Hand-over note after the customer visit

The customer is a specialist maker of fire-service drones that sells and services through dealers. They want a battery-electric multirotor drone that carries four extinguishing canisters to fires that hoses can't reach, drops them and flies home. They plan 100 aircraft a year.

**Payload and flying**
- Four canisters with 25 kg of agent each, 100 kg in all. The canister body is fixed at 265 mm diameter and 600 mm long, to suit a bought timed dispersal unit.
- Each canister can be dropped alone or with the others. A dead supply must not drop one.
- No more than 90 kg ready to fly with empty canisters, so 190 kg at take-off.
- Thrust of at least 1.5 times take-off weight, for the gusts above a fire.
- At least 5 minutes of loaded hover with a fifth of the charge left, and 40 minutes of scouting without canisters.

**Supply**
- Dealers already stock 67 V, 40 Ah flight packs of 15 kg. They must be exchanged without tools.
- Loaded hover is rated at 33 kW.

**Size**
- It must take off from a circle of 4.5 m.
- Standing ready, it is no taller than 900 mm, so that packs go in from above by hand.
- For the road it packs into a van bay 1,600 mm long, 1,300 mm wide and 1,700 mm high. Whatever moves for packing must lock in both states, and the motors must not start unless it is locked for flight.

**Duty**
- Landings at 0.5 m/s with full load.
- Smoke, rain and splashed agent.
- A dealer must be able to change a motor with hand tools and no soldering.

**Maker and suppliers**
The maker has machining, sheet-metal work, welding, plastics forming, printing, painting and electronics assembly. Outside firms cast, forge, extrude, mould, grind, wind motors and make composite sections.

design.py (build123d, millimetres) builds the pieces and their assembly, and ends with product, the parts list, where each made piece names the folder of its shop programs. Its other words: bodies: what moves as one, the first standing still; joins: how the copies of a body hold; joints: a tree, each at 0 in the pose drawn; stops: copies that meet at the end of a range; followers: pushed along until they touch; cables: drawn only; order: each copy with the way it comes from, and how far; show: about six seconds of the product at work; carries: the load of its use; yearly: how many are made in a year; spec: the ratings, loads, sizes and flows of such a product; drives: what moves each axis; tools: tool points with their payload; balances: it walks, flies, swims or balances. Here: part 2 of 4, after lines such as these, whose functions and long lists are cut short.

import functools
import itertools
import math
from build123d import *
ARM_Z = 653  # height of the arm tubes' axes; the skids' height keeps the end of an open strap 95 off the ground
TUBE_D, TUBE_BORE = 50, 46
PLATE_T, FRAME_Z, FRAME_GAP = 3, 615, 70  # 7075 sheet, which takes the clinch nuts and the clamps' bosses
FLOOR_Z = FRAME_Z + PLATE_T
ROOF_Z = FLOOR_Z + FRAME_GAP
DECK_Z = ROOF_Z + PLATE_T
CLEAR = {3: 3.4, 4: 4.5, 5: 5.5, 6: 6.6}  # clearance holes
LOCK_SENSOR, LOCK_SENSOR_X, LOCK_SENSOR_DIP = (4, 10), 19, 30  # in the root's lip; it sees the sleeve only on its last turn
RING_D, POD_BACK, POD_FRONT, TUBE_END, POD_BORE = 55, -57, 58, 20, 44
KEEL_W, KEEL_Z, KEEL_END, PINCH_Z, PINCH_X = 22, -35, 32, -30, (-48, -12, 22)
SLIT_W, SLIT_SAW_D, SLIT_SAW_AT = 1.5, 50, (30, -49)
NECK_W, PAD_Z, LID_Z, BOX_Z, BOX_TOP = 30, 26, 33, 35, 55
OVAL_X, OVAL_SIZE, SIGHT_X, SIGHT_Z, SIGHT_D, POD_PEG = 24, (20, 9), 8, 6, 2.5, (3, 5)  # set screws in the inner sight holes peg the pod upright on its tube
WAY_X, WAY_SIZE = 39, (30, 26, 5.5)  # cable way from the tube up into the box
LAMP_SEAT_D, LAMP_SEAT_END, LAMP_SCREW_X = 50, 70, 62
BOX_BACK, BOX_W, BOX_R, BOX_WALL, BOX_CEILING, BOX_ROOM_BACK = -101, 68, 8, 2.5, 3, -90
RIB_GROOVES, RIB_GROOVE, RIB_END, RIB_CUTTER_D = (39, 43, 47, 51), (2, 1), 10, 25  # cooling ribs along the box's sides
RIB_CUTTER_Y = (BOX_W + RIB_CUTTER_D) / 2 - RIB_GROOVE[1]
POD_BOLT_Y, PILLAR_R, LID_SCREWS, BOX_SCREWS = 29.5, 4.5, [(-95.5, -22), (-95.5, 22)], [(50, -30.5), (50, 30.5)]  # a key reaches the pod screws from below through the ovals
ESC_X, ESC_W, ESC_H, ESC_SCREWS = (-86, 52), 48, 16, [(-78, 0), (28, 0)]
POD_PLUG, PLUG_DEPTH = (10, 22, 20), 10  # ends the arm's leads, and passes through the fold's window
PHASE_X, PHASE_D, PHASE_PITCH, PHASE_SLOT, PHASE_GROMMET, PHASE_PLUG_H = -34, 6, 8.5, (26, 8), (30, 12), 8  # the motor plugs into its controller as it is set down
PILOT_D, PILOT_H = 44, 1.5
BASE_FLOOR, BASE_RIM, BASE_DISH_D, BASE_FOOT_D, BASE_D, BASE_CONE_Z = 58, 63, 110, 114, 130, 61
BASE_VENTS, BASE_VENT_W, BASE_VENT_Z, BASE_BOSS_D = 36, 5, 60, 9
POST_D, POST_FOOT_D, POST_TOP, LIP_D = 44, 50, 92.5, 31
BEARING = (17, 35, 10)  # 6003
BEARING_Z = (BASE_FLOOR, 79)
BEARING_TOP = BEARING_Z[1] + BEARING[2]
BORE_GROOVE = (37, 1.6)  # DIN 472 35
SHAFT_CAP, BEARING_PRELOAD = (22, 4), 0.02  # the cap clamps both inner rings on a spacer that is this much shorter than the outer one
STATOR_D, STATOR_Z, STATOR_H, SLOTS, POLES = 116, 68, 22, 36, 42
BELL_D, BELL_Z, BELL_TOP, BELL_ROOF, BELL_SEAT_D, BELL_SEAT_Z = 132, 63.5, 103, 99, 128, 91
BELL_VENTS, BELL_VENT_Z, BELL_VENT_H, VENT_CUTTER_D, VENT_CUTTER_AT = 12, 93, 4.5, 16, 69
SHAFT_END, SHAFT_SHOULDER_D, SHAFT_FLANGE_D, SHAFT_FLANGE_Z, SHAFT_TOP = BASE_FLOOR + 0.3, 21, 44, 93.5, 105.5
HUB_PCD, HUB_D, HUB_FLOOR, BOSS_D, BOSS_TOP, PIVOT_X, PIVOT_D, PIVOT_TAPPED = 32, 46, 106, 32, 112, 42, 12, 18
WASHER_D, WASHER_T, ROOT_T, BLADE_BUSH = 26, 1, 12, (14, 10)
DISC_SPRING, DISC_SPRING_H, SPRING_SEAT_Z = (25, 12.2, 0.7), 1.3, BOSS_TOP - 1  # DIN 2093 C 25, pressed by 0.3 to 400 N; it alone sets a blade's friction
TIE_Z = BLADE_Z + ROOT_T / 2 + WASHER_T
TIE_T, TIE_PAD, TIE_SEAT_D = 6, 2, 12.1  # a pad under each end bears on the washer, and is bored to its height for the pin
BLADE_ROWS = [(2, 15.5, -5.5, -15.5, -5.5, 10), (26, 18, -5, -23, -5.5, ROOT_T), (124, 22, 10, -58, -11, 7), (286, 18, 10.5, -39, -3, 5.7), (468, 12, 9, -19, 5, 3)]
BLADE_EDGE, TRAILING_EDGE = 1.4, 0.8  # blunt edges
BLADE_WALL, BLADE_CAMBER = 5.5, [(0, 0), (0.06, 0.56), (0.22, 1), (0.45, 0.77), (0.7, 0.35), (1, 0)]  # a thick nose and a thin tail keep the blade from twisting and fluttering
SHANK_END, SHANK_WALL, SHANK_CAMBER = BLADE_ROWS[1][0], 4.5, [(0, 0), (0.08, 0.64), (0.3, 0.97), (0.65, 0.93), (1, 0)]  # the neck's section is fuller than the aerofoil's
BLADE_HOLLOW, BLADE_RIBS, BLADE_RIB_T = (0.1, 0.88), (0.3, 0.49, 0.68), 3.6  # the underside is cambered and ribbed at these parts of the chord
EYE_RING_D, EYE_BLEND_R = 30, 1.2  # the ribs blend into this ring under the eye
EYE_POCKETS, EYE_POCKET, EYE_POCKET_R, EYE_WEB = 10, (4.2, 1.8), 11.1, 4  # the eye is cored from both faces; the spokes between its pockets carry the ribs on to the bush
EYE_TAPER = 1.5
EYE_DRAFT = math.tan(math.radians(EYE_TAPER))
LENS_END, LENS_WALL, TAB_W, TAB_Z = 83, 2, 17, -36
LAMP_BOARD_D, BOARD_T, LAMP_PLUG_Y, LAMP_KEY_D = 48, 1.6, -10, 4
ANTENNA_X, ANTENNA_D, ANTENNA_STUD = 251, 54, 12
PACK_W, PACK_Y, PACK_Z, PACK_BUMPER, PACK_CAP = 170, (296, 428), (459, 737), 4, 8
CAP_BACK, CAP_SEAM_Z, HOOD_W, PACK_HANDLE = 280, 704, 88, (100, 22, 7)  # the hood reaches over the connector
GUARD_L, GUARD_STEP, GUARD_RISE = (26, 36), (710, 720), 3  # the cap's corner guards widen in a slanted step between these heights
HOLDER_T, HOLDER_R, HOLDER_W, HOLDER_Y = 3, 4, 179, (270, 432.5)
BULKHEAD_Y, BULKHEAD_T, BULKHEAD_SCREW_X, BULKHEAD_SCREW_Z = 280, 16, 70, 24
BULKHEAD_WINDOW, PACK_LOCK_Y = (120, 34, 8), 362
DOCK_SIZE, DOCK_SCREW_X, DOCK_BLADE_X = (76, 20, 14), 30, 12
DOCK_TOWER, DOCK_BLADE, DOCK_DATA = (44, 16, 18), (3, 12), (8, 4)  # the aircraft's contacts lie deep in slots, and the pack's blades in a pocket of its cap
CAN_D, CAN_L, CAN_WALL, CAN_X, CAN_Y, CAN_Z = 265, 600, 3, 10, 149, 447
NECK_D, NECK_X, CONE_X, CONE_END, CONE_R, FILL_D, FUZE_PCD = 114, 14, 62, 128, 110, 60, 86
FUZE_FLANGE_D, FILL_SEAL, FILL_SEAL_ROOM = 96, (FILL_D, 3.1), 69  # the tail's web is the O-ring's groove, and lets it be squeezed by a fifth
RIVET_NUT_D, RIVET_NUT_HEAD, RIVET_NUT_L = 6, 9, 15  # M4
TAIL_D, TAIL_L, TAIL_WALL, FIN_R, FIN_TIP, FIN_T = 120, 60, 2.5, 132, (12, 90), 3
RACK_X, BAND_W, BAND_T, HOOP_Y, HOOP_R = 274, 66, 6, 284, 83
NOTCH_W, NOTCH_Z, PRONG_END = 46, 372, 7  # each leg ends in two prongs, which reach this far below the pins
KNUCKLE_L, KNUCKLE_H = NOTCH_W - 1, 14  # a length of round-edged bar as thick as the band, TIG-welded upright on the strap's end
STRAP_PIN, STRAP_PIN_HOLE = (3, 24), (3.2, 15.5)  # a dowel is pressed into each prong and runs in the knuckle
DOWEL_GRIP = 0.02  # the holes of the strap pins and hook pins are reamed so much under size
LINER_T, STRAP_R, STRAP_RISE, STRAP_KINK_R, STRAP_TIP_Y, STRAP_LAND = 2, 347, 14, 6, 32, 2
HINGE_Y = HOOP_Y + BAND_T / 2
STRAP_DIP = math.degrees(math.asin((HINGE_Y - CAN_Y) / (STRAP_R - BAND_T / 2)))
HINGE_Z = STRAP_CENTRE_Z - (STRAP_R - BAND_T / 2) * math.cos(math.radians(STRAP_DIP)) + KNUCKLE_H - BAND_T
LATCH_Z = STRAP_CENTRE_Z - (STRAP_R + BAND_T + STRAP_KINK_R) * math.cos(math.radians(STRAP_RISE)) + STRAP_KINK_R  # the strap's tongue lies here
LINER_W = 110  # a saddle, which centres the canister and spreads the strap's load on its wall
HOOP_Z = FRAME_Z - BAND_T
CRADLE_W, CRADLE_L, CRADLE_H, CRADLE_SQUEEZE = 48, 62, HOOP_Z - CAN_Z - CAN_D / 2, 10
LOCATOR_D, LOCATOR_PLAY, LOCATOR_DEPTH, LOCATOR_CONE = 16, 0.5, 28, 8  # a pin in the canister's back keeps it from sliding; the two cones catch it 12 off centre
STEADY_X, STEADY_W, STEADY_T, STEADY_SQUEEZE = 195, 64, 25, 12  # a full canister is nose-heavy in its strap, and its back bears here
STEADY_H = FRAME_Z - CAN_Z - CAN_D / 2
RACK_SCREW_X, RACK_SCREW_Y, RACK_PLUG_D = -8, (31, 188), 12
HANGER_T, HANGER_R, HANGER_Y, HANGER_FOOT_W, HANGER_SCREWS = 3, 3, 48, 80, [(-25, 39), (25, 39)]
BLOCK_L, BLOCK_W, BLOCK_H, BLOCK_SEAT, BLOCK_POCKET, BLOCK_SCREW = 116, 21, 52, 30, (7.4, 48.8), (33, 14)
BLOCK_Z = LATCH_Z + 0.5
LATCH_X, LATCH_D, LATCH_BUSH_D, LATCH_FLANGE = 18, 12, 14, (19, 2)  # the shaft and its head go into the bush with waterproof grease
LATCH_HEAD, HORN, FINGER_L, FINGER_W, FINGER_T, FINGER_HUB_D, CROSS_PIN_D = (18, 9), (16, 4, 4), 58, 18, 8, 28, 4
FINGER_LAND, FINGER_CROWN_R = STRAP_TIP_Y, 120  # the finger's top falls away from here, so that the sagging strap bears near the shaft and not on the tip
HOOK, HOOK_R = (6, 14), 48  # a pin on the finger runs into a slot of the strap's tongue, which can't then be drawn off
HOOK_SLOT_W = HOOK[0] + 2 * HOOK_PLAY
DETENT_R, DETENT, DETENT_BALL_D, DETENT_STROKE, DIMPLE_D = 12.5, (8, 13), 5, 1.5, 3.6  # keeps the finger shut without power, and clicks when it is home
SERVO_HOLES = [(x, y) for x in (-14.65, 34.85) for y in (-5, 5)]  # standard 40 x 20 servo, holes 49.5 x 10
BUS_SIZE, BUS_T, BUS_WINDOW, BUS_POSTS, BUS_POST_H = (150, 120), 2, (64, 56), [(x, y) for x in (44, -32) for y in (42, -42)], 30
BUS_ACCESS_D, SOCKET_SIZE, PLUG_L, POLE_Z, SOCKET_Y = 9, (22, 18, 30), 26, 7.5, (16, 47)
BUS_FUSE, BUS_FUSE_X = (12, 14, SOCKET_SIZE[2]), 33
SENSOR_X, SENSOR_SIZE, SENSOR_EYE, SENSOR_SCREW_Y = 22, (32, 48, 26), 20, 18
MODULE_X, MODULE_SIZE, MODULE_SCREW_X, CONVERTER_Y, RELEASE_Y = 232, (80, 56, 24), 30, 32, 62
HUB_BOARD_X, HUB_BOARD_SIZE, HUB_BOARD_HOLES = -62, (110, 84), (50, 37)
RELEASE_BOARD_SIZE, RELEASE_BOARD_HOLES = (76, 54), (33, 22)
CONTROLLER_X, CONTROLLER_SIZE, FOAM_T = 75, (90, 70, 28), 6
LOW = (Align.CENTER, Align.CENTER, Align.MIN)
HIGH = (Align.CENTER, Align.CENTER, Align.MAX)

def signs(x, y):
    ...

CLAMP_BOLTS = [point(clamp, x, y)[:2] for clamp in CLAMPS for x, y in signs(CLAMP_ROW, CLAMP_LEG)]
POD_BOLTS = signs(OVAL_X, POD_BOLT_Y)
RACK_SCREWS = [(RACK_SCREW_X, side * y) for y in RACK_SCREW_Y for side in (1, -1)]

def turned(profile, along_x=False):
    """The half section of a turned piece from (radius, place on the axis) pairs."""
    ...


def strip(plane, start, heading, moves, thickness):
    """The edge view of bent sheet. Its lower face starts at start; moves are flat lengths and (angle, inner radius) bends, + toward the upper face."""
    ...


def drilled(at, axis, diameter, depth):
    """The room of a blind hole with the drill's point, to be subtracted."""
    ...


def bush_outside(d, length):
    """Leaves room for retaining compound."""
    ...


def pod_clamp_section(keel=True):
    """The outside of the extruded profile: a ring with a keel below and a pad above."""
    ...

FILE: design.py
def make_pod_clamp():
    with BuildPart() as clamp:
        extrude(Plane.YZ.offset(POD_BACK) * pod_clamp_section(), amount=KEEL_END - POD_BACK)
        extrude(Plane.YZ.offset(KEEL_END) * pod_clamp_section(keel=False), amount=POD_FRONT - KEEL_END)  # the keel stops short of the lamp
        with BuildSketch(Plane.YZ.offset(POD_FRONT)):
            Circle(LAMP_SEAT_D / 2)
        extrude(amount=LAMP_SEAT_END - POD_FRONT)
        revolve(turned([(0, POD_BACK), (TUBE_D / 2 + 0.5, POD_BACK), (TUBE_D / 2, POD_BACK + 0.5), (TUBE_D / 2, TUBE_END), (POD_BORE / 2, TUBE_END), (POD_BORE / 2, LAMP_SEAT_END), (0, LAMP_SEAT_END)], along_x=True), Axis.X, mode=Mode.SUBTRACT)
        with BuildSketch(Plane.XZ):
            SlotCenterPoint((POD_BACK, SLIT_SAW_AT[1]), SLIT_SAW_AT, SLIT_SAW_D)
        extrude(amount=SLIT_W / 2, both=True, mode=Mode.SUBTRACT)
        with BuildSketch(Plane.XZ):
            with Locations((OVAL_X, 0), (-OVAL_X, 0)):
                SlotOverall(*OVAL_SIZE, rotation=90)
            with Locations((SIGHT_X, SIGHT_Z)):
                Circle(SIGHT_D / 2)
            with Locations((-SIGHT_X, SIGHT_Z), (LAMP_SCREW_X, 0)):
                Circle(3 / 2)
            with Locations(*[(x, PINCH_Z) for x in PINCH_X]):
                Circle(4 / 2)
        extrude(amount=RING_D, both=True, mode=Mode.SUBTRACT)
        with Locations(*[Location((x, 0, PINCH_Z), (-90, 0, 0)) for x in PINCH_X]):
            Cylinder(CLEAR[4] / 2, KEEL_W, align=LOW, mode=Mode.SUBTRACT)
        with BuildSketch():
            with Locations((WAY_X, 0)):
                RectangleRounded(*WAY_SIZE)
        extrude(amount=LID_Z, mode=Mode.SUBTRACT)
        for places, d in ((POD_BOLTS, 4), (BOX_SCREWS, 3)):
            with Locations(*[(x, y, LID_Z) for x, y in places]):
                Hole(CLEAR[d] / 2, LID_Z - PAD_Z)
    return clamp.part


def box_outline():
    with BuildSketch() as outline:
        with Locations(((BOX_BACK + POD_FRONT) / 2, 0)):
            RectangleRounded(POD_FRONT - BOX_BACK, BOX_W, BOX_R)
    return outline.sketch


def box_room():
    side, front = BOX_W / 2 - BOX_WALL, BOX_SCREWS[0][0] - PILLAR_R
    with BuildSketch() as room:
        with Locations((BOX_ROOM_BACK, 0)):
            RectangleRounded(front - BOX_ROOM_BACK, 2 * side, BOX_R - BOX_WALL, align=(Align.MIN, Align.CENTER))
            RectangleRounded(POD_FRONT - BOX_WALL - BOX_ROOM_BACK, ESC_W + 2, PILLAR_R, align=(Align.MIN, Align.CENTER))
        with Locations(*POD_BOLTS):
            Circle(PILLAR_R, mode=Mode.SUBTRACT)
        fillet([v for v in room.vertices() if abs(abs(v.Y) - side) < 0.01 and abs(v.X) < OVAL_X + 2 * PILLAR_R], PILLAR_R)
    return room.sketch


def make_controller_box():
    with BuildPart() as box:
        extrude(Plane.XY.offset(BOX_Z) * box_outline(), amount=BOX_TOP - BOX_Z)
        extrude(Plane.XY.offset(BOX_Z) * box_room(), amount=BOX_TOP - BOX_CEILING - BOX_Z, mode=Mode.SUBTRACT)
        with Locations((0, 0, BOX_TOP)):
            Hole(PILOT_D / 2, PILOT_H + 0.2)
            with Locations(*POD_BOLTS):
                Hole(CLEAR[4] / 2)
            with Locations(*ESC_SCREWS):
                CounterSinkHole(CLEAR[3] / 2, 6.72 / 2, counter_sink_angle=90)
        with BuildSketch(Plane.XY.offset(BOX_TOP)):
            with Locations((PHASE_X, 0)):
                SlotOverall(*PHASE_GROMMET, rotation=90)
        extrude(amount=-BOX_CEILING, mode=Mode.SUBTRACT)
        for x, y in LID_SCREWS + BOX_SCREWS:
            add(drilled((x, y, BOX_Z), (0, 0, 1), 3, 10), mode=Mode.SUBTRACT)
        with BuildSketch(*[Plane.XY.offset(z) for z in RIB_GROOVES]):
            for y in (RIB_CUTTER_Y, -RIB_CUTTER_Y):
                SlotCenterPoint((BOX_BACK, y), (RIB_END, y), RIB_CUTTER_D)
        extrude(amount=RIB_GROOVE[0] / 2, both=True, mode=Mode.SUBTRACT)
    return box.part


def make_phase_grommet():
    """Fills its slot in the box's ceiling, shut in between speed controller and motor base."""
    with BuildPart() as grommet:
        with BuildSketch():
            SlotOverall(*PHASE_GROMMET, rotation=90)
            with GridLocations(1, PHASE_PITCH, 1, 3):
                Circle(PHASE_D / 2, mode=Mode.SUBTRACT)
        extrude(amount=BOX_CEILING)
    return grommet.part


def make_box_lid():
    with BuildPart() as lid:
        with BuildSketch():
            add(box_outline())
            with Locations((WAY_X, 0)):
                RectangleRounded(*WAY_SIZE, mode=Mode.SUBTRACT)
            with Locations(*POD_BOLTS):
                Circle(CLEAR[4] / 2, mode=Mode.SUBTRACT)
            with Locations(*LID_SCREWS, *BOX_SCREWS):
                Circle(CLEAR[3] / 2, mode=Mode.SUBTRACT)
        extrude(amount=BOX_Z - LID_Z)
    return lid.part


BASE_UNDERSIDE = [(PILOT_D / 2 - 0.525, BOX_TOP - PILOT_H), (PILOT_D / 2 - 0.025, BOX_TOP - PILOT_H + 0.5), (PILOT_D / 2 - 0.025, BOX_TOP), (BASE_FOOT_D / 2, BOX_TOP), (BASE_D / 2, BASE_CONE_Z), (BASE_D / 2, BASE_RIM)]
BASE_POST = [(POST_FOOT_D / 2, STATOR_Z), (POST_D / 2 - 0.025, STATOR_Z), (POST_D / 2 - 0.025, POST_TOP - 0.6), (POST_D / 2 - 0.625, POST_TOP)]
BEARING_SEAT_R = BEARING[1] / 2 - 0.01  # N7
BASE_BORE = [(BEARING_SEAT_R + 0.5, POST_TOP), (BEARING_SEAT_R, POST_TOP - 0.5), (BEARING_SEAT_R, BASE_FLOOR), (LIP_D / 2, BASE_FLOOR), (LIP_D / 2, BOX_TOP - PILOT_H)]
BELL_OUTSIDE = [(BELL_D / 2 - 0.5, BELL_Z), (BELL_D / 2, BELL_Z + 0.5), (BELL_D / 2, BELL_TOP - 2), (BELL_D / 2 - 2, BELL_TOP)]
BELL_INSIDE = [(BEARING[0] / 2, BELL_TOP), (BEARING[0] / 2, BELL_ROOF), (BELL_SEAT_D / 2 - 1, BELL_ROOF), (BELL_SEAT_D / 2 - 1, BELL_SEAT_Z), (BELL_SEAT_D / 2, BELL_SEAT_Z), (BELL_SEAT_D / 2, BELL_Z + 0.5), (BELL_SEAT_D / 2 + 0.5, BELL_Z)]
JOURNAL_R, SHAFT_PILOT_R, SHAFT_TAPPED = BEARING[0] / 2 - 0.005, BEARING[0] / 2 - 0.015, 17  # g5: it slides into the bearings by hand
SHAFT_BELOW = [(JOURNAL_R - 0.5, SHAFT_END), (JOURNAL_R, SHAFT_END + 0.5), (JOURNAL_R, BEARING_TOP), (SHAFT_SHOULDER_D / 2, BEARING_TOP), (SHAFT_SHOULDER_D / 2, SHAFT_FLANGE_Z), (SHAFT_FLANGE_D / 2, SHAFT_FLANGE_Z)]
SHAFT_ABOVE = [(SHAFT_FLANGE_D / 2, BELL_ROOF), (SHAFT_PILOT_R, BELL_ROOF), (SHAFT_PILOT_R, SHAFT_TOP - 0.5), (SHAFT_PILOT_R - 0.5, SHAFT_TOP)]
HUB_BOLTS = signs(HUB_PCD / 2 / math.sqrt(2), HUB_PCD / 2 / math.sqrt(2))
SPACER = (34.8, 31, BEARING_Z[1] - BEARING_Z[0] - BEARING[2])
INNER_SPACER, SPACER_RIB = (SHAFT_SHOULDER_D, BEARING[0] + 0.2, SPACER[2] - BEARING_PRELOAD), (SPACER[1] - 0.4, 4, 6)  # the rib centres it until the shaft is in


def make_motor_base():
    with BuildPart() as base:
        dish = [(BASE_DISH_D / 2, BASE_RIM), (BASE_DISH_D / 2, BASE_FLOOR), (POST_FOOT_D / 2, BASE_FLOOR)]
        revolve(turned(BASE_UNDERSIDE + dish + BASE_POST + BASE_BORE), Axis.Z)
        with Locations((0, 0, BEARING_TOP)):
            Cylinder(BORE_GROOVE[0] / 2, BORE_GROOVE[1], align=LOW, mode=Mode.SUBTRACT)
        with BuildSketch(Plane.XY.offset(BASE_VENT_Z)):
            with PolarLocations((BASE_DISH_D + BASE_D) / 4, BASE_VENTS):
                Rectangle(BASE_D - BASE_DISH_D, BASE_VENT_W)
        extrude(amount=BASE_RIM - BASE_VENT_Z, mode=Mode.SUBTRACT)
        with Locations(*[(x, y, BASE_FLOOR) for x, y in POD_BOLTS]):
            Cylinder(BASE_BOSS_D / 2, BASE_RIM - BASE_FLOOR, align=LOW)
            Hole(4 / 2)
        with BuildSketch(Plane.XY.offset(BOX_TOP)):
            with Locations((PHASE_X, 0)):
                SlotOverall(*PHASE_SLOT, rotation=90)
        extrude(amount=BASE_FLOOR - BOX_TOP, mode=Mode.SUBTRACT)
    return base.part


def make_bell():
    with BuildPart() as bell:
        revolve(turned(BELL_OUTSIDE + BELL_INSIDE), Axis.Z)
        with Locations((0, 0, BELL_VENT_Z)):
            with PolarLocations(VENT_CUTTER_AT, BELL_VENTS):
                Cylinder(VENT_CUTTER_D / 2, BELL_VENT_H, align=LOW, mode=Mode.SUBTRACT)
        with Locations(*[(x, y, BELL_TOP) for x, y in HUB_BOLTS]):
            Hole(CLEAR[5] / 2)
    return bell.part


def make_motor_shaft():
    with BuildPart() as shaft:
        revolve(turned([(0, SHAFT_END)] + SHAFT_BELOW + SHAFT_ABOVE + [(0, SHAFT_TOP)]), Axis.Z)
        add(drilled((0, 0, SHAFT_END), (0, 0, 1), 6, SHAFT_TAPPED), mode=Mode.SUBTRACT)
        with Locations(*[(x, y, BELL_ROOF) for x, y in HUB_BOLTS]):
            Hole(5 / 2, BELL_ROOF - SHAFT_FLANGE_Z)
    return shaft.part


def ring(outside, bore, height):
    with BuildPart() as piece:
        Cylinder(outside / 2, height, align=LOW)
        Hole(bore / 2)
    return piece.part


def make_bearing_spacer():
    return ring(*SPACER)


def make_inner_spacer():
    with BuildPart() as spacer:
        Cylinder(INNER_SPACER[0] / 2, INNER_SPACER[2], align=LOW)
        with Locations((0, 0, SPACER_RIB[1])):
            Cylinder(SPACER_RIB[0] / 2, SPACER_RIB[2] - SPACER_RIB[1], align=LOW)
        Hole(INNER_SPACER[1] / 2)
    return spacer.part


def make_shaft_cap():
    """Carries the rotor's lift into the bearings' inner rings."""
    with BuildPart() as cap:
        Cylinder(SHAFT_CAP[0] / 2, SHAFT_CAP[1], align=HIGH)
        CounterSinkHole(CLEAR[6] / 2, 13.44 / 2, counter_sink_angle=90)
    return cap.part


def hub_outline():
    with BuildSketch() as outline:
        SlotCenterToCenter(2 * PIVOT_X, BOSS_D)
        Circle(HUB_D / 2)
        fillet([v for v in outline.vertices() if abs(v.X) < HUB_D / 2], 8)
    return outline.sketch


def make_hub():
    """Two posts lift the blades clear of the bell; each ends in a pin."""
    with BuildPart() as hub:
        extrude(Plane.XY.offset(BELL_TOP) * hub_outline(), amount=HUB_FLOOR - BELL_TOP)
        with Locations((PIVOT_X, 0, BELL_TOP), (-PIVOT_X, 0, BELL_TOP)):
            Cylinder(BOSS_D / 2, BOSS_TOP - BELL_TOP, align=LOW)
        with Locations((PIVOT_X, 0, SPRING_SEAT_Z), (-PIVOT_X, 0, SPRING_SEAT_Z)):
            Cylinder(WASHER_D / 2, BOSS_TOP - SPRING_SEAT_Z, align=LOW, mode=Mode.SUBTRACT)
            Cylinder(PIVOT_D / 2 - 0.02, TIE_Z + TIE_PAD - SPRING_SEAT_Z, align=LOW)
        chamfer(hub.edges().group_by(Axis.Z)[-1], 0.3)
        for x in (PIVOT_X, -PIVOT_X):
            add(drilled((x, 0, TIE_Z + TIE_PAD), (0, 0, -1), 6, PIVOT_TAPPED), mode=Mode.SUBTRACT)
        with Locations((0, 0, HUB_FLOOR)):
            Hole(BEARING[0] / 2)
            with Locations(*HUB_BOLTS):
                Hole(CLEAR[5] / 2)
    return hub.part


def make_tie_plate():
    """The screws draw the floors of its seats down on the hub's pins, metal on metal."""
    with BuildPart() as tie:
        with BuildSketch(Plane.XY.offset(TIE_PAD)):
            SlotCenterToCenter(2 * PIVOT_X, BOSS_D)
        extrude(amount=TIE_T - TIE_PAD)
        with Locations((PIVOT_X, 0), (-PIVOT_X, 0)):
            Cylinder(WASHER_D / 2, TIE_PAD, align=LOW)
            Cylinder(TIE_SEAT_D / 2, TIE_PAD, align=LOW, mode=Mode.SUBTRACT)
            with Locations((0, 0, TIE_T)):
                CounterSinkHole(CLEAR[6] / 2, 13.44 / 2, counter_sink_angle=90)
    return tie.part

def section_sizes(x):
    """The back's curve, the trailing edge's land and the wall, so far from the pivot."""
    return (BLADE_CAMBER, TRAILING_EDGE, BLADE_WALL) if x > SHANK_END else (SHANK_CAMBER, BLADE_EDGE, SHANK_WALL)


def aerofoil(x, lead_y, lead_z, trail_y, trail_z, thickness, hand):
    """A flat-bottomed section with a small land at each edge."""
    lead, trail, (camber, land, _) = Vector(hand * lead_y, lead_z), Vector(hand * trail_y, trail_z), section_sizes(x)
    with BuildSketch(Plane.YZ.offset(x)) as section:
        with BuildLine():
            back = Spline(*[lead + (trail - lead) * f + Vector(0, BLADE_EDGE + (land - BLADE_EDGE) * f + rise * (thickness - BLADE_EDGE)) for f, rise in camber])
            Polyline(back @ 1, trail, lead, back @ 0)
        make_face()
    return section.sketch


def on_chord(row, part):
    """The y and z of a blade's flat underside, so far from the leading edge."""
    _, lead_y, lead_z, trail_y, trail_z, _ = row
    return lead_y + (trail_y - lead_y) * part, lead_z + (trail_z - lead_z) * part


def blade_hollow(hand):
    """What the mould's core takes from the underside: a smaller loft that leaves an even wall, but for three ribs and the eye."""
    with BuildPart() as hollow:
        with Locations((0, 0, -BLADE_EDGE - 0.3)):
            add(Solid.make_loft([aerofoil(row[0], *on_chord(row, BLADE_HOLLOW[0]), *on_chord(row, BLADE_HOLLOW[1]), max(row[5] - section_sizes(row[0])[2], 0.2) + BLADE_EDGE + 0.3, hand).wire() for row in BLADE_ROWS[:4]], ruled=True))
        with BuildSketch(Plane.XY.offset(-ROOT_T)) as ribs:
            Circle(EYE_RING_D / 2)
            for part in BLADE_RIBS:
                with BuildLine():
                    rib = Line(*[(row[0], hand * on_chord(row, part)[0]) for row in BLADE_ROWS[1:3]])
                SlotCenterPoint(rib @ 0.42, rib @ 1, BLADE_RIB_T)
            fillet([v for v in ribs.vertices() if 0 < v.X < EYE_RING_D / 2], EYE_BLEND_R)
        extrude(amount=2 * ROOT_T, taper=-1, mode=Mode.SUBTRACT)
    return hollow.part


def blade_body(hand):
    with BuildPart() as body:
        loft([aerofoil(*row, hand) for row in BLADE_ROWS], ruled=True)
        split_z = BLADE_ROWS[0][2] + BLADE_EDGE / 2
        eye = [(BOSS_D / 2 - (ROOT_T / 2 + split_z) * EYE_DRAFT, -ROOT_T / 2), (BOSS_D / 2, split_z), (BOSS_D / 2 - (ROOT_T / 2 - split_z) * EYE_DRAFT, ROOT_T / 2)]
        revolve(turned([(0, -ROOT_T / 2), *eye, (0, ROOT_T / 2)]), Axis.Z)
    return body.part


def blade_blank(hand):
    """As moulded, with the eye cored undersize."""
    with BuildPart() as piece:
        add(blade_body(hand))
        add(blade_hollow(hand), mode=Mode.SUBTRACT)
        core = BLADE_BUSH[0] / 2 - 1
        revolve(turned([(0, -ROOT_T / 2), (core, -ROOT_T / 2), (core + ROOT_T * EYE_DRAFT, ROOT_T / 2), (0, ROOT_T / 2)]), Axis.Z, mode=Mode.SUBTRACT)
        for side in (1, -1):
            with BuildSketch(Plane((0, 0, side * ROOT_T / 2), (1, 0, 0), (0, 0, -side))):
                with PolarLocations(EYE_POCKET_R, EYE_POCKETS, 180 / EYE_POCKETS):
                    SlotOverall(*EYE_POCKET, rotation=90)
            extrude(amount=(ROOT_T - EYE_WEB) / 2, taper=EYE_TAPER, mode=Mode.SUBTRACT)
    return piece.part


def blade(hand):
    with BuildPart() as piece:
        add(blade_blank(hand))
        Hole(BLADE_BUSH[0] / 2)
    return piece.part


def make_anticlockwise_blade():
    return blade(1)


def make_clockwise_blade():
    return blade(-1)


LENS_STEP = LAMP_SEAT_END + BOARD_T + 0.1


def lens_body(inset):
    """The lamp's outside; with an inset, the room in it."""
    r = RING_D / 2
    with BuildSketch(Plane.XZ) as half:
        with BuildLine():
            if inset:
                wall = Polyline((POD_FRONT, 0), (POD_FRONT, LAMP_SEAT_D / 2 + 0.25), (LENS_STEP, LAMP_SEAT_D / 2 + 0.1), (LENS_STEP, LAMP_BOARD_D / 2 - 0.7), (LENS_STEP + 1.5, LAMP_BOARD_D / 2 - 0.75))
                dome = RadiusArc(wall @ 1, (LENS_END - 1 - inset, 15.5), 10)
                Polyline(dome @ 1, (LENS_END - 1 - inset, 0), (POD_FRONT, 0))
            else:
                wall = Polyline((POD_FRONT, 0), (POD_FRONT, r), (LENS_STEP + 1, r - 0.4))
                dome = RadiusArc(wall @ 1, (LENS_END - 1, 17), 12)
                Polyline(dome @ 1, (LENS_END - 1, 15), (LENS_END, 14), (LENS_END, 12), (LENS_END - 1, 11), (LENS_END - 1, 7), (LENS_END, 6), (LENS_END, 0), (POD_FRONT, 0))
        make_face()
    with BuildPart() as body:
        revolve(half.sketch, Axis.X)
    return body.part


def lens_blank():
    tab_top = -RING_D / 2 + 3
    with BuildPart() as lens:
        add(lens_body(0))
        with BuildSketch(Plane.YZ.offset(POD_FRONT)):  # a finger tab under the lamp, cored from behind
            with Locations((0, (TAB_Z + tab_top) / 2)):
                RectangleRounded(TAB_W, tab_top - TAB_Z, 2)
        extrude(amount=LAMP_SEAT_END - POD_FRONT, taper=1)
        fillet([edge for edge in lens.edges(Select.NEW) if edge.center().X > POD_FRONT + 1], LENS_WALL * 0.6)
        with BuildSketch(Plane.YZ.offset(POD_FRONT)):
            with Locations((0, (TAB_Z + LENS_WALL - RING_D / 2) / 2)):
                RectangleRounded(TAB_W - 2 * LENS_WALL, -RING_D / 2 - TAB_Z - LENS_WALL, 1)
        extrude(amount=LAMP_SEAT_END - POD_FRONT - LENS_WALL, taper=1, mode=Mode.SUBTRACT)
        add(lens_body(LENS_WALL), mode=Mode.SUBTRACT)
        with BuildSketch(Plane.YZ.offset(LAMP_SEAT_END + 0.3)):  # keys the board
            with Locations((0, -LAMP_BOARD_D / 2)):
                Circle(LAMP_KEY_D / 2 - 0.25)
        extrude(amount=5)
    return lens.part


def make_lamp_lens():
    with BuildPart() as lens:
        add(lens_blank())
        with Locations(Location((LAMP_SCREW_X, 0, 0), (90, 0, 0))):
            Hole(CLEAR[3] / 2)
    return lens.part


def make_lamp_board():
    with BuildPart() as board:
        Cylinder(LAMP_BOARD_D / 2, BOARD_T, align=LOW)
        with Locations((0, -LAMP_BOARD_D / 2)):
            Hole(LAMP_KEY_D / 2)
    return board.part


# ================================================================ battery holders
HOLDER_LEG = HOLDER_Y[1] - HOLDER_R - HOLDER_Y[0]
HOLDER_MOVES = [HOLDER_LEG, (90, HOLDER_R), HOLDER_W - 2 * HOLDER_R, (90, HOLDER_R), HOLDER_LEG]


def make_battery_holder():
    with BuildPart() as holder:
        extrude(strip(Plane.XY, (HOLDER_W / 2 + HOLDER_T, HOLDER_Y[0]), 90, HOLDER_MOVES, HOLDER_T), amount=FRAME_GAP / 2, both=True)
        with Locations(*[Location((0, BULKHEAD_Y, z), (0, 90, 0)) for z in (BULKHEAD_SCREW_Z, -BULKHEAD_SCREW_Z)]):
            Hole(CLEAR[5] / 2)
        with Locations(Location((0, PACK_LOCK_Y, 0), (0, 90, 0))):
            Cylinder(CLEAR[6] / 2, HOLDER_W, align=LOW, mode=Mode.SUBTRACT)
    return holder.part


def make_bulkhead():
    with BuildPart() as wall:
        with BuildSketch(Plane.XZ):
            Rectangle(HOLDER_W, FRAME_GAP)
            RectangleRounded(*BULKHEAD_WINDOW, mode=Mode.SUBTRACT)
        extrude(amount=BULKHEAD_T / 2, both=True)
        for side in (1, -1):
            for x in (BULKHEAD_SCREW_X, -BULKHEAD_SCREW_X):
                add(drilled((x, 0, side * FRAME_GAP / 2), (0, 0, -side), 5, 15), mode=Mode.SUBTRACT)
            for z in (BULKHEAD_SCREW_Z, -BULKHEAD_SCREW_Z):
                add(drilled((side * HOLDER_W / 2, 0, z), (-side, 0, 0), 5, 13.5), mode=Mode.SUBTRACT)
            add(drilled((side * DOCK_SCREW_X, 0, FRAME_GAP / 2), (0, 0, -1), 5, 15), mode=Mode.SUBTRACT)
    return wall.part


# ================================================================ rack
HOOP_LEG = HOOP_Z - HOOP_R - HINGE_Z + PRONG_END
HOOP_HALF = [HOOP_Y - HOOP_R, (90, HOOP_R), HOOP_LEG]  # from the middle out, the inside being its upper face
STRAP_TONGUE = CAN_Y - STRAP_TIP_Y - (STRAP_R + BAND_T + STRAP_KINK_R) * math.sin(math.radians(STRAP_RISE))
STRAP_MOVES = [STRAP_TONGUE, (STRAP_RISE, STRAP_KINK_R), (-STRAP_RISE - STRAP_DIP - math.degrees(STRAP_LAND / STRAP_R), STRAP_R)]  # from the tip, the underside being its upper face
HANGER_LEG = HOOP_Z - HANGER_T - HANGER_R - BLOCK_Z - 2
HANGER_MOVES = [HANGER_LEG, (90, HANGER_R), HANGER_Y - BLOCK_W / 2 - HANGER_T - HANGER_R]
HANGER_FOOT_H = 30


def hoop_holes():
    """Cut holes for the thumb screws, the plug and the frame's screw heads; tapped ones for the hangers."""
    heads = [(x - RACK_X, y, 12) for x, y in CLAMP_BOLTS if abs(x - RACK_X) < BAND_W / 2 + 6 and abs(y) < HOOP_Y - HOOP_R]
    return [(*p, CLEAR[6]) for p in RACK_SCREWS] + [(RACK_SCREW_X, 0, RACK_PLUG_D + 8)] + heads, [(x, side * y, 4) for x, y in HANGER_SCREWS for side in (1, -1)]


def make_rack_hoop():
    with BuildPart() as hoop:
        extrude(strip(Plane.YZ, (0, FRAME_Z), 180, HOOP_HALF, BAND_T), amount=BAND_W / 2, both=True)
        mirror(about=Plane.XZ)
        with Locations((0, 0, NOTCH_Z)):
            Box(NOTCH_W, 3 * HOOP_Y, NOTCH_Z, align=HIGH, mode=Mode.SUBTRACT)
        for x, y, d in itertools.chain(*hoop_holes()):
            with Locations((x, y, FRAME_Z)):
                Hole(d / 2, BAND_T)
        with Locations((0, CAN_Y, FRAME_Z), (0, -CAN_Y, FRAME_Z)):
            CounterSinkHole(CLEAR[6] / 2, 13.44 / 2, BAND_T, counter_sink_angle=90)
        with Locations(*[Location((0, y, HINGE_Z), (0, 90, 0)) for y in (HINGE_Y, -HINGE_Y)]):
            Hole((STRAP_PIN[0] - DOWEL_GRIP) / 2)
    return hoop.part


def make_strap_knuckle():
    """The hinge's axis is x."""
    with BuildPart() as knuckle:
        with BuildSketch(Plane.YZ):
            with Locations((0, (BAND_T - KNUCKLE_H) / 2)):
                SlotOverall(KNUCKLE_H, BAND_T, rotation=90)
        extrude(amount=KNUCKLE_L / 2, both=True)
        for side in (1, -1):
            add(drilled((side * KNUCKLE_L / 2, 0, 0), (-side, 0, 0), *STRAP_PIN_HOLE), mode=Mode.SUBTRACT)
    return knuckle.part


LOCATOR_L = CRADLE_H + LOCATOR_DEPTH - 2
LOCATOR_OUTSIDE = [(LOCATOR_D / 4, -LOCATOR_L), (LOCATOR_D / 2, 5 - LOCATOR_L), (LOCATOR_D / 2, 0)]


def make_locating_pin():
    with BuildPart() as pin:
        revolve(turned([(0, -LOCATOR_L), *LOCATOR_OUTSIDE, (0, 0)]), Axis.Z)
        add(drilled((0, 0, 0), (0, 0, -1), 6, 19), mode=Mode.SUBTRACT)
    return pin.part


def hook_slot():
    """The way of the finger's pin into the tongue, with a flared mouth."""
    with BuildSketch() as slot:
        with BuildLine(mode=Mode.PRIVATE):
            path = CenterArc((LATCH_X, 0), HOOK_R, 270, 30)
        SlotArc(path, HOOK_SLOT_W)
        with Locations((BAND_W / 2, -math.sqrt(HOOK_R ** 2 - (BAND_W / 2 - LATCH_X) ** 2))):
            RegularPolygon(HOOK_SLOT_W / 2 + 2, 4)
    return slot.sketch


def make_strap():
    with BuildPart() as strap:
        extrude(strip(Plane.YZ, (-STRAP_TIP_Y, LATCH_Z + BAND_T), 180, STRAP_MOVES, BAND_T), amount=BAND_W / 2, both=True)
        extrude(Plane.XY.offset(LATCH_Z) * hook_slot(), amount=BAND_T, mode=Mode.SUBTRACT)
    return strap.part


def make_strap_liner():
    with BuildPart() as liner:
        with BuildSketch(Plane.YZ):
            Rectangle(LINER_W, CAN_D / 2, align=(Align.CENTER, Align.MIN))
            with Locations((0, STRAP_R)):
                Circle(STRAP_R, mode=Mode.INTERSECT)
            with Locations((0, LINER_T + CAN_D / 2)):
                Circle(CAN_D / 2, mode=Mode.SUBTRACT)
        extrude(amount=CRADLE_L / 2, both=True)
    return liner.part


def cradle_body():
    with BuildPart() as body:
        with BuildSketch():
            RectangleRounded(CRADLE_L, CRADLE_W, 4)
        extrude(amount=-CRADLE_H - CRADLE_SQUEEZE - 6, taper=2)
        with Locations((0, 0, CAN_Z - HOOP_Z - CRADLE_SQUEEZE)):
            Cylinder(CAN_D / 2, 2 * CRADLE_L, rotation=(0, 90, 0), mode=Mode.SUBTRACT)
    return body.part


def make_cradle():
    """Soft closed-cell foam between hoop and canister. The strap squeezes it by a quarter, to 130 N, which takes up the shell's tolerance and the strap's sag."""
    with BuildPart() as cradle:
        add(cradle_body())
        Cone(LOCATOR_D / 2 + 0.25, LOCATOR_D / 2 + 1.25, LOCATOR_L, align=HIGH, mode=Mode.SUBTRACT)
    return cradle.part


def make_steady():
    """A saddle of firm closed-cell foam, squeezed by a quarter to 150 N; it keeps the canister from nodding and swivelling. Its glued edge lies on y = 0."""
    with BuildPart() as steady:
        with BuildSketch():
            Rectangle(STEADY_W, CAN_D / 2, align=(Align.CENTER, Align.MAX))
            with Locations((0, -STEADY_H - STEADY_SQUEEZE - CAN_D / 2)):
                Circle(CAN_D / 2, mode=Mode.SUBTRACT)
        extrude(amount=STEADY_T)
    return steady.part


def make_hanger():
    with BuildPart() as hanger:
        extrude(strip(Plane.YZ, (-BLOCK_W / 2, BLOCK_Z + 2), 90, HANGER_MOVES, HANGER_T), amount=HANGER_FOOT_W / 2, both=True)
        with BuildSketch(Plane.XZ):  # only the foot is wider than the band
            with Locations(*[(side * (BAND_W + HANGER_FOOT_W) / 2, BLOCK_Z + 2 + HANGER_FOOT_H) for side in (1, -1)]):
                RectangleRounded(HANGER_FOOT_W, FRAME_Z, 5, align=(Align.CENTER, Align.MIN))
        extrude(amount=2 * HANGER_Y, both=True, mode=Mode.SUBTRACT)
        with Locations(*[Location((side * BLOCK_SCREW[0], -BLOCK_W / 2 - HANGER_T, BLOCK_Z + BLOCK_SCREW[1]), (90, 0, 0)) for side in (1, -1)]):  # sunk, as the canister falls past here
            CounterSinkHole(CLEAR[4] / 2, 8.96 / 2, HANGER_T, counter_sink_angle=90)
        with Locations(*[(x, -y, HOOP_Z) for x, y in HANGER_SCREWS]):
            Hole(CLEAR[4] / 2, HANGER_T)
        with Locations(*[(side * RACK_SCREW_X, -RACK_SCREW_Y[0], HOOP_Z) for side in (1, -1)]):  # either hole, so that one hanger serves both sides
            Hole(CLEAR[6] / 2, HANGER_T)
    return hanger.part


def make_latch_block():
    with BuildPart() as block:
        Box(BLOCK_L, BLOCK_W, BLOCK_H, align=LOW)
        with Locations(*[(side * sum(BLOCK_POCKET) / 2, 0, BLOCK_SEAT) for side in (1, -1)]):
            Box(BLOCK_POCKET[1] - BLOCK_POCKET[0], BLOCK_W, BLOCK_H, align=LOW, mode=Mode.SUBTRACT)
        with Locations((LATCH_X, 0), (-LATCH_X, 0)):
            Hole(LATCH_BUSH_D / 2)
        with Locations(*[Location((side * BLOCK_SCREW[0], 0, BLOCK_SCREW[1]), (90, 0, 0)) for side in (1, -1)]):
            Hole(4 / 2)
        for side, (x, y) in itertools.product((1, -1), SERVO_HOLES):
            add(drilled((side * (LATCH_X + x), y, BLOCK_H), (0, 0, -1), 3, 10), mode=Mode.SUBTRACT)
        for side in (1, -1):
            add(drilled((side * (LATCH_X - DETENT_R), 0, 0), (0, 0, 1), DETENT[0], DETENT[1] + 2), mode=Mode.SUBTRACT)
    return block.part


LATCH_BUSH_OUTSIDE = bush_outside(LATCH_BUSH_D, BLOCK_SEAT) + [(LATCH_FLANGE[0] / 2, BLOCK_SEAT), (LATCH_FLANGE[0] / 2, BLOCK_SEAT + LATCH_FLANGE[1])]
LATCH_SEAT = 0.5 + BLOCK_SEAT + LATCH_FLANGE[1]  # above the finger's top
LATCH_TOP, LATCH_END = LATCH_SEAT + LATCH_HEAD[1], -FINGER_T - 2
CROSS_HOLE = Plane((0, 0, -FINGER_T / 2), (0, 0, 1), (1, 1, 0)).location  # slanted, to pass the detent's dimple
LATCH_SHAFT_OUTSIDE = [(LATCH_D / 2 - 0.525, LATCH_END), (LATCH_D / 2 - 0.025, LATCH_END + 0.5), (LATCH_D / 2 - 0.025, LATCH_SEAT), (LATCH_HEAD[0] / 2, LATCH_SEAT), (LATCH_HEAD[0] / 2, LATCH_TOP)]


def make_latch_bush():
    with BuildPart() as bush:
        revolve(turned(LATCH_BUSH_OUTSIDE + [(LATCH_D / 2, LATCH_BUSH_OUTSIDE[-1][1]), (LATCH_D / 2, 0)]), Axis.Z)
    return bush.part


def make_latch_shaft():
    with BuildPart() as shaft:
        revolve(turned([(0, LATCH_END), *LATCH_SHAFT_OUTSIDE, (0, LATCH_TOP)]), Axis.Z)
        with Locations((0, 0, LATCH_TOP)):
            Box(2 * LATCH_HEAD[0], HORN[1] + 0.1, HORN[2] + 0.5, align=HIGH, mode=Mode.SUBTRACT)  # for the servo's horn
        with Locations(CROSS_HOLE):
            Hole(CROSS_PIN_D / 2)
    return shaft.part


def finger_outline():
    with BuildSketch() as outline:
        SlotCenterPoint((0, (FINGER_W / 2 - FINGER_L) / 2), (0, 0), FINGER_W)
        Circle(FINGER_HUB_D / 2)
        fillet([v for v in outline.vertices() if -FINGER_HUB_D / 2 < v.Y < -1], 6)
    return outline.sketch


def make_latch_finger():
    with BuildPart() as finger:
        extrude(finger_outline(), amount=FINGER_T, dir=(0, 0, -1))
        chamfer(finger.edges().group_by(Axis.Z)[-1], 1)  # lead-in under the strap
        with BuildSketch(Plane.YZ):
            with Locations((-FINGER_LAND, 0)):
                Rectangle(FINGER_L, FINGER_T, align=(Align.MAX, Align.MAX))
            with Locations((-FINGER_LAND, -FINGER_CROWN_R)):
                Circle(FINGER_CROWN_R, mode=Mode.SUBTRACT)
        extrude(amount=FINGER_W, both=True, mode=Mode.SUBTRACT)
        Hole(LATCH_D / 2)
        with Locations((0, -HOOK_R)):
            Hole((HOOK[0] - DOWEL_GRIP) / 2)
        with Locations((-DETENT_R, 0)):
            Cone(0, DIMPLE_D / 2, DIMPLE_D / 2, align=HIGH, mode=Mode.SUBTRACT)
        with Locations(CROSS_HOLE):
            Hole(CROSS_PIN_D / 2)
    return finger.part


# ================================================================ canister: x runs from its tail to its nose
FUZE_SCREWS = [(FUZE_PCD / 2 * math.sin(math.radians(a)), FUZE_PCD / 2 * math.cos(math.radians(a))) for a in (0, 120, 240)]
WEB_X = NECK_X - TAIL_WALL


def canister_body(inset):
    r, neck, lean = CAN_D / 2 - inset, NECK_D / 2 - inset, inset * math.tan(math.atan2(CAN_D - NECK_D, 2 * (CONE_END - CONE_X)) / 2)
    with BuildSketch(Plane.XZ) as half:
        with BuildLine():
            side = Polyline((CAN_L - inset, 0), (NECK_X + inset, 0), (NECK_X + inset, neck - 1), (CONE_X + lean, neck), (CONE_END + lean, r), (CAN_L - CAN_D / 2, r))
            TangentArc(side @ 1, side @ 0, tangent=(1, 0))
        make_face()
        for x, radius in ((NECK_X + inset, 7 - inset), (CONE_X + lean, 6 + inset), (CONE_END + lean, CONE_R - inset)):
            fillet([v for v in half.vertices() if abs(v.X - x) < 0.01 and v.Y > 1], radius)
    with BuildPart() as body:
        revolve(half.sketch, Axis.X)
        with BuildSketch(Plane.XZ) as socket:  # for the rack's locating pin
            wall, floor, throat = (LOCATOR_D + LOCATOR_PLAY) / 2 + inset, r - LOCATOR_DEPTH, CAN_D / 2 - LOCATOR_CONE - inset * math.tan(math.pi / 8)
            Polygon((0, floor), (wall, floor), (wall, throat), (wall + 2 * LOCATOR_CONE, throat + 2 * LOCATOR_CONE), (0, throat + 2 * LOCATOR_CONE), align=None)
            fillet(socket.vertices().group_by(Axis.Y)[0].sort_by(Axis.X)[-1], 1 + inset)
        with Locations((RACK_X - CAN_X, 0)):
            add(revolve(socket.sketch, Axis.Z, mode=Mode.PRIVATE), mode=Mode.SUBTRACT)
    return body.part


def make_canister_shell():
    with BuildPart() as shell:
        add(canister_body(0))
        add(canister_body(CAN_WALL), mode=Mode.SUBTRACT)
        with BuildSketch(Plane.YZ):
            Circle(FILL_D / 2)
            with Locations(*FUZE_SCREWS):
                Circle(RIVET_NUT_D / 2)
        extrude(amount=NECK_X + CAN_WALL + 1, mode=Mode.SUBTRACT)
    return shell.part


def tail_fin(draft):
    """Thickest at the web, where the mould parts."""
    r, edge = TAIL_D / 2, [(0, FIN_T / 2 - WEB_X * draft), (WEB_X, FIN_T / 2), (FIN_TIP[1], FIN_T / 2 - (FIN_TIP[1] - WEB_X) * draft)]
    with BuildPart() as fin:
        with BuildSketch():
            Polygon((0, r - 1.5), (TAIL_L, r - 1.5), (FIN_TIP[1], FIN_R - 2), (WEB_X, FIN_R), (0, FIN_R - FIN_TIP[0]), align=None)
        extrude(amount=FIN_T, both=True)
        with BuildSketch(Plane.XZ):
            Polygon(*[(x, -z) for x, z in edge], *reversed(edge), align=None)
        extrude(amount=2 * FIN_R, both=True, mode=Mode.INTERSECT)
    return fin.part


def make_canister_tail():
    r, draft = TAIL_D / 2, 0.01
    with BuildPart() as tail:
        outside = [(r - WEB_X * draft, 0), (r, WEB_X), (r - (TAIL_L - WEB_X) * draft, TAIL_L)]
        inside = [(NECK_D / 2 + 0.7, TAIL_L), (NECK_D / 2 + 0.2, NECK_X), (FILL_SEAL_ROOM / 2, NECK_X), (FILL_SEAL_ROOM / 2, WEB_X), (r - TAIL_WALL, WEB_X), (r - TAIL_WALL + WEB_X * draft, 0)]
        revolve(turned(outside + inside, along_x=True), Axis.X)
        fillet([edge for edge in tail.edges().filter_by(GeomType.CIRCLE) if NECK_D / 2 < edge.radius < r - 1 and 0 < edge.center().X < TAIL_L], 0.65)
        with Locations(*[Rot(45 + 90 * k, 0, 0) for k in range(4)]):
            add(tail_fin(draft))
        fillet([edge for edge in tail.edges() if edge.geom_type != GeomType.CIRCLE and all(r - 1 < math.hypot((edge @ f).Y, (edge @ f).Z) < r + 0.01 for f in (0, 1)) and abs((edge @ 0).X - (edge @ 1).X) > 5
                and min(abs((edge @ 0.5).Y), abs((edge @ 0.5).Z)) > r / 2], TAIL_WALL / 2)  # the fins' roots
        with BuildSketch(Plane.YZ):
            with Locations(*FUZE_SCREWS):
                Circle(RIVET_NUT_HEAD / 2 + 0.4)
        extrude(amount=NECK_X, mode=Mode.SUBTRACT)
    return tail.part


# ================================================================ bus and boards
def make_bus_plate():
    with BuildPart() as bus:
        with BuildSketch():
            RectangleRounded(*BUS_SIZE, 3)
            RectangleRounded(*BUS_WINDOW, 10, mode=Mode.SUBTRACT)
            with Locations(*BUS_POSTS):
                Circle(CLEAR[4] / 2, mode=Mode.SUBTRACT)
            with Locations(*[(-x, -y) for x, y in BUS_POSTS]):  # the upper plate is turned round, and lets the screws through here
                Circle(BUS_ACCESS_D / 2, mode=Mode.SUBTRACT)
        extrude(amount=BUS_T)
    return bus.part


def circuit_board(size, holes):
    with BuildPart() as board:
        with BuildSketch():
            Rectangle(*size)
            with Locations(*signs(*holes)):
                Circle(3.2 / 2, mode=Mode.SUBTRACT)
        extrude(amount=BOARD_T)
    return board.part


def make_hub_board():
    return circuit_board(HUB_BOARD_SIZE, HUB_BOARD_HOLES)


def make_release_board():
    return circuit_board(RELEASE_BOARD_SIZE, RELEASE_BOARD_HOLES)


def make_damping_pad():
    with BuildPart() as pad:
        with BuildSketch():
            RectangleRounded(CONTROLLER_SIZE[0] - 6, CONTROLLER_SIZE[1] - 6, 5)
        extrude(amount=FOAM_T)
    return pad.part


# ================================================================ bought units
def finned_case(length, width, height, fins, holes=()):
    with BuildPart() as case:
        with BuildSketch():
            RectangleRounded(length, width, 4)
        extrude(amount=height)
        with Locations((0, 0, height)):
            with GridLocations(1, width / (fins + 2), 1, fins):
                Box(length, 3, 5, align=HIGH, mode=Mode.SUBTRACT)
        for x in holes:
            with Locations((x, 0, 0)):
                Cylinder(3 / 2, 8, align=LOW, mode=Mode.SUBTRACT)
    return case.part


def make_flight_controller():
    return finned_case(*CONTROLLER_SIZE, 8)


def make_converter():
    return finned_case(*MODULE_SIZE, 6, (MODULE_SCREW_X, -MODULE_SCREW_X))


def make_radio():
    return finned_case(*MODULE_SIZE, 4, (MODULE_SCREW_X, -MODULE_SCREW_X))


def sensor(eyes):
    with BuildPart() as unit:
        Box(*SENSOR_SIZE, align=LOW)
        fillet(unit.edges().filter_by(Axis.Z), 3)
        Cylinder(SENSOR_EYE / 2, PLATE_T, align=HIGH)
        for y, d in eyes:
            with Locations((0, y, -PLATE_T)):
                Cylinder(d / 2, 1, align=LOW, mode=Mode.SUBTRACT)
        with Locations((0, SENSOR_SCREW_Y), (0, -SENSOR_SCREW_Y)):
            Cylinder(3 / 2, 8, align=LOW, mode=Mode.SUBTRACT)
    return unit.part


def make_camera():
    return sensor([(0, 15)])


def make_rangefinder():
    return sensor([(4.5, 7), (-4.5, 7)])


def make_antenna():
    with BuildPart() as antenna:
        with BuildSketch(Plane.XZ):
            with BuildLine():
                foot = Polyline((0, 22), (0, -12), (ANTENNA_STUD / 2, -12), (ANTENNA_STUD / 2, 0), (ANTENNA_D / 2 - 4, 0), (ANTENNA_D / 2 - 4, 9), (ANTENNA_D / 2, 9))
                EllipticalCenterArc((0, 9), ANTENNA_D / 2, 13, start_angle=0, arc_size=90)
            make_face()
        revolve(axis=Axis.Z)
    return antenna.part


def make_speed_controller():
    with BuildPart() as esc:
        with Locations((sum(ESC_X) / 2, 0, 0)):
            Box(ESC_X[1] - ESC_X[0], ESC_W, ESC_H, align=HIGH)
        fillet(esc.edges().filter_by(Axis.Z), 3)
        with Locations(*ESC_SCREWS):
            Hole(3 / 2, 7)
        with Locations((PHASE_X, 0)), GridLocations(1, PHASE_PITCH, 1, 3):
            Hole(PHASE_D / 2, PLUG_DEPTH + 1)
        extrude(Pos(WAY_X, 0, -ESC_H) * pod_plug_nose(), amount=PLUG_DEPTH, mode=Mode.SUBTRACT)
    return esc.part


def pod_plug_nose():
    """Two corners are bevelled, which keys it."""
    with BuildSketch() as nose:
        Rectangle(POD_PLUG[0] - 2, POD_PLUG[1] - 2)
        chamfer(nose.vertices().group_by(Axis.Y)[0], 2)
    return nose.sketch


def make_pod_plug():
    with BuildPart() as plug:
        Box(*POD_PLUG, align=HIGH)
        fillet(plug.edges().filter_by(Axis.Z), 2)
        extrude(pod_plug_nose(), amount=PLUG_DEPTH)
    return plug.part


def make_phase_plug():
    """Stands on the floor of the motor base; the winding's ends are soldered into it before the stator is bonded."""
    with BuildPart() as plug:
        with BuildSketch():
            SlotOverall(*PHASE_GROMMET, rotation=90)
        extrude(amount=PHASE_PLUG_H)
        with BuildSketch():
            SlotOverall(PHASE_SLOT[0] - 0.1, PHASE_SLOT[1] - 0.1, rotation=90)
        extrude(amount=BOX_TOP - BASE_FLOOR)
        with GridLocations(1, PHASE_PITCH, 1, 3):
            Cylinder(PHASE_D / 2, BASE_FLOOR - BOX_TOP + BOX_CEILING + PLUG_DEPTH, align=HIGH)
        chamfer(plug.edges().group_by(Axis.Z)[0], 1)
    return plug.part


def make_lock_sensor():
    with BuildPart() as sensor_body:
        Cylinder(LOCK_SENSOR[0] / 2 - 0.025, LOCK_SENSOR[1], align=HIGH)
    return sensor_body.part

def make_stator():
    r = STATOR_D / 2
    with BuildPart() as stator:
        with BuildSketch():  # laminations on an aluminium spider, with a window over the phase plug
            Circle(r)
            Circle(POST_D / 2, mode=Mode.SUBTRACT)
            with PolarLocations(r, SLOTS):
                Rectangle(6, 2.5, mode=Mode.SUBTRACT)
            with PolarLocations(34.5, 4):
                RectangleRounded(15, 28, 7, mode=Mode.SUBTRACT)
        extrude(amount=STATOR_H)
        with BuildSketch(Plane.XY.offset(STATOR_H / 2)):  # the coils
            with PolarLocations(r - 8.5, SLOTS, 180 / SLOTS):
                Rectangle(10, 7)
        extrude(amount=STATOR_H / 2 + 3.5, both=True)
    return stator.part


def make_magnet_ring():
    with BuildPart() as rotor:
        with BuildSketch():
            Circle(BELL_SEAT_D / 2 - 0.025)
            Circle(STATOR_D / 2 + 0.5, mode=Mode.SUBTRACT)
            with PolarLocations(STATOR_D / 2, POLES):
                Rectangle(7, 1.5, mode=Mode.SUBTRACT)  # between the magnets
        extrude(amount=-STATOR_H - 2)
    return rotor.part


def corner_guard():
    """The cap's corner is the z axis, and the cap lies toward +x and +y. The guards stand on the holder's edge."""
    (short, long), top = GUARD_L, PACK_Z[1] + GUARD_RISE
    side = [(0, ROOF_Z), (short, ROOF_Z), (short, GUARD_STEP[0]), (long, GUARD_STEP[1]), (long, top - GUARD_RISE), (long - GUARD_RISE, top), (0, top)]
    with BuildPart() as guard:
        for plane, way_in in ((Plane.XZ, (0, 1, 0)), (Plane.YZ, (1, 0, 0))):
            with BuildSketch(plane):
                Polygon(*side, align=None)
            extrude(amount=short - PACK_CAP, dir=way_in)
        fillet(guard.edges().filter_by(Axis.Z).sort_by_distance((0, 0, top))[0], 8)
    return guard.part


def make_battery():
    middle, depth = sum(PACK_Y) / 2, PACK_Y[1] - PACK_Y[0]
    with BuildPart() as pack:
        with BuildSketch(Plane.XY.offset(PACK_Z[0])):
            with Locations((0, middle)):
                RectangleRounded(PACK_W, depth, 6)
            with Locations((PACK_W / 2, middle - 22), (-PACK_W / 2, middle - 22)):
                Rectangle(3, 5, mode=Mode.SUBTRACT)  # the seam of its two shells
        extrude(amount=ROOF_Z - PACK_Z[0])
        with BuildSketch(Plane.XY.offset(PACK_Z[0] - PACK_BUMPER)):  # corner bumpers
            with Locations(*[(x, middle + y) for x, y in signs(PACK_W / 2 + PACK_BUMPER - 12, depth / 2 + PACK_BUMPER - 12)]):
                RectangleRounded(24, 24, 6)
        extrude(amount=24)
        with BuildSketch(Plane.XY.offset(PACK_Z[0])):  # a foot under the middle of each long side
            with Locations((0, PACK_Y[0] + 8), (0, PACK_Y[1] - 8)):
                RectangleRounded(36, 16, 4)
        extrude(amount=-PACK_BUMPER)
        with BuildSketch(Plane.XY.offset(FLOOR_Z + 4)):  # the belt that the holder guides
            with Locations((0, middle)):
                RectangleRounded(PACK_W + 2 * PACK_BUMPER, depth + 2 * PACK_BUMPER, 6)
        extrude(amount=FRAME_GAP - 4)
        with Locations(Location((PACK_W / 2 + PACK_BUMPER, PACK_LOCK_Y, ARM_Z), (0, 90, 0))):
            Cylinder(6, (HOLDER_W - PACK_W) / 2 - PACK_BUMPER, align=LOW)
        cap_y, inset = (CAP_BACK, PACK_Y[1] + PACK_CAP), PACK_CAP - PACK_BUMPER
        with BuildSketch(Plane.XY.offset(ROOF_Z)):  # the cap
            with Locations((0, sum(cap_y) / 2)):
                RectangleRounded(PACK_W + 2 * PACK_BUMPER, cap_y[1] - cap_y[0] - 2 * inset, 6)
            with Locations((0, BULKHEAD_Y)):
                RectangleRounded(HOOD_W, DOCK_SIZE[1] + 4, 4)
        extrude(amount=PACK_Z[1] - ROOF_Z)
        chamfer(pack.edges().group_by(Axis.Z)[-1], 1.5)
        with BuildSketch(Plane.XY.offset(CAP_SEAM_Z)):  # the seam of its lid
            with Locations((0, cap_y[0] + PACK_CAP)):
                Rectangle(2 * PACK_W, 2 * depth, align=(Align.CENTER, Align.MIN))
                Rectangle(PACK_W + 2 * PACK_BUMPER - 3, cap_y[1] - cap_y[0] - PACK_CAP - inset - 1.5, align=(Align.CENTER, Align.MIN), mode=Mode.SUBTRACT)
        extrude(amount=2, mode=Mode.SUBTRACT)
        with Locations(*[Location((side * (PACK_W / 2 + PACK_CAP), y, 0), (0, 0, turn)) for side, y, turn in ((-1, cap_y[0], 0), (1, cap_y[0], 90), (1, cap_y[1], 180), (-1, cap_y[1], 270))]):
            add(corner_guard())
        with Locations((0, middle, PACK_Z[1])):
            Box(*PACK_HANDLE, align=LOW)
        chamfer(pack.edges().group_by(Axis.Z)[-1], 3)
        with Locations((0, PACK_Y[0] - PACK_BUMPER, ROOF_Z)):
            Box(2 * PACK_W, PACK_Y[0], PLATE_T + DOCK_SIZE[2], align=(Align.CENTER, Align.MAX, Align.MIN), mode=Mode.SUBTRACT)
        with Locations((0, BULKHEAD_Y, DECK_Z + DOCK_SIZE[2])):
            Box(*(v + 1 for v in DOCK_TOWER), align=LOW, mode=Mode.SUBTRACT)
        extrude(Pos(0, BULKHEAD_Y, DECK_Z + DOCK_SIZE[2] + 3) * dock_contacts(), amount=DOCK_TOWER[2])
        with Locations(*[(0, middle + y, PACK_Z[1]) for y in (24, -24)]):  # finger wells each side of its handle
            Box(100, 26, 24, align=HIGH, mode=Mode.SUBTRACT)
        with Locations(Location((HOLDER_W / 2, PACK_LOCK_Y, ARM_Z), (0, 90, 0))):
            Cylinder(6 / 2, 12, align=HIGH, mode=Mode.SUBTRACT)
    return pack.part


def dock_contacts():
    """Two power blades and the tongue of the data contacts."""
    with BuildSketch() as contacts:
        Rectangle(*DOCK_DATA)
        with Locations((DOCK_BLADE_X, 0), (-DOCK_BLADE_X, 0)):
            Rectangle(*DOCK_BLADE)
    return contacts.sketch


def make_battery_connector():
    with BuildPart() as dock:
        Box(*DOCK_SIZE, align=LOW)
        with Locations((0, 0, DOCK_SIZE[2])):
            Box(*DOCK_TOWER, align=LOW)
            with Locations((DOCK_SCREW_X, 0), (-DOCK_SCREW_X, 0)):
                CounterBoreHole(CLEAR[5] / 2, 5.25, 5)
        chamfer(dock.edges().group_by(Axis.Z)[-1], 1)
        extrude(Plane.XY.offset(DOCK_SIZE[2]) * dock_contacts(), amount=DOCK_TOWER[2], mode=Mode.SUBTRACT)
    return dock.part


def make_bus_fuse():
    with BuildPart() as holder:
        Box(*BUS_FUSE, align=(Align.MAX, Align.CENTER, Align.CENTER))
    return holder.part


def make_power_socket():
    with BuildPart() as socket:
        Box(*SOCKET_SIZE, align=(Align.MAX, Align.CENTER, Align.CENTER))
        with BuildSketch(Plane.YZ):
            for z, d in ((POLE_Z, 8), (-POLE_Z, 7)):  # unlike pins key the plug
                with Locations((0, z)):
                    Circle(d / 2)
        extrude(amount=-16, mode=Mode.SUBTRACT)
    return socket.part


def make_power_plug():
    with BuildPart() as plug:
        with BuildSketch(Plane.YZ):
            RectangleRounded(SOCKET_SIZE[1], SOCKET_SIZE[2] - 2, 4)
        extrude(amount=PLUG_L)
        with BuildSketch(Plane.YZ):
            for z, d in ((POLE_Z, 8), (-POLE_Z, 7)):
                with Locations((0, z)):
                    Circle(d / 2)
        extrude(amount=-14)
    return plug.part


def make_rack_socket():
    with BuildPart() as socket:
        revolve(turned([(0, 14), (RACK_PLUG_D / 2, 14), (RACK_PLUG_D / 2, 0), (8.5, 0), (8.5, -3), (4.5, -3), (4.5, 6), (0, 6)]), Axis.Z)
    return socket.part


def make_rack_plug():
    with BuildPart() as plug:
        revolve(turned([(0, 5), (4.5, 5), (4.5, -3), (7.5, -3), (7.5, -22), (4.5, -32), (0, -32)]), Axis.Z)
    return plug.part
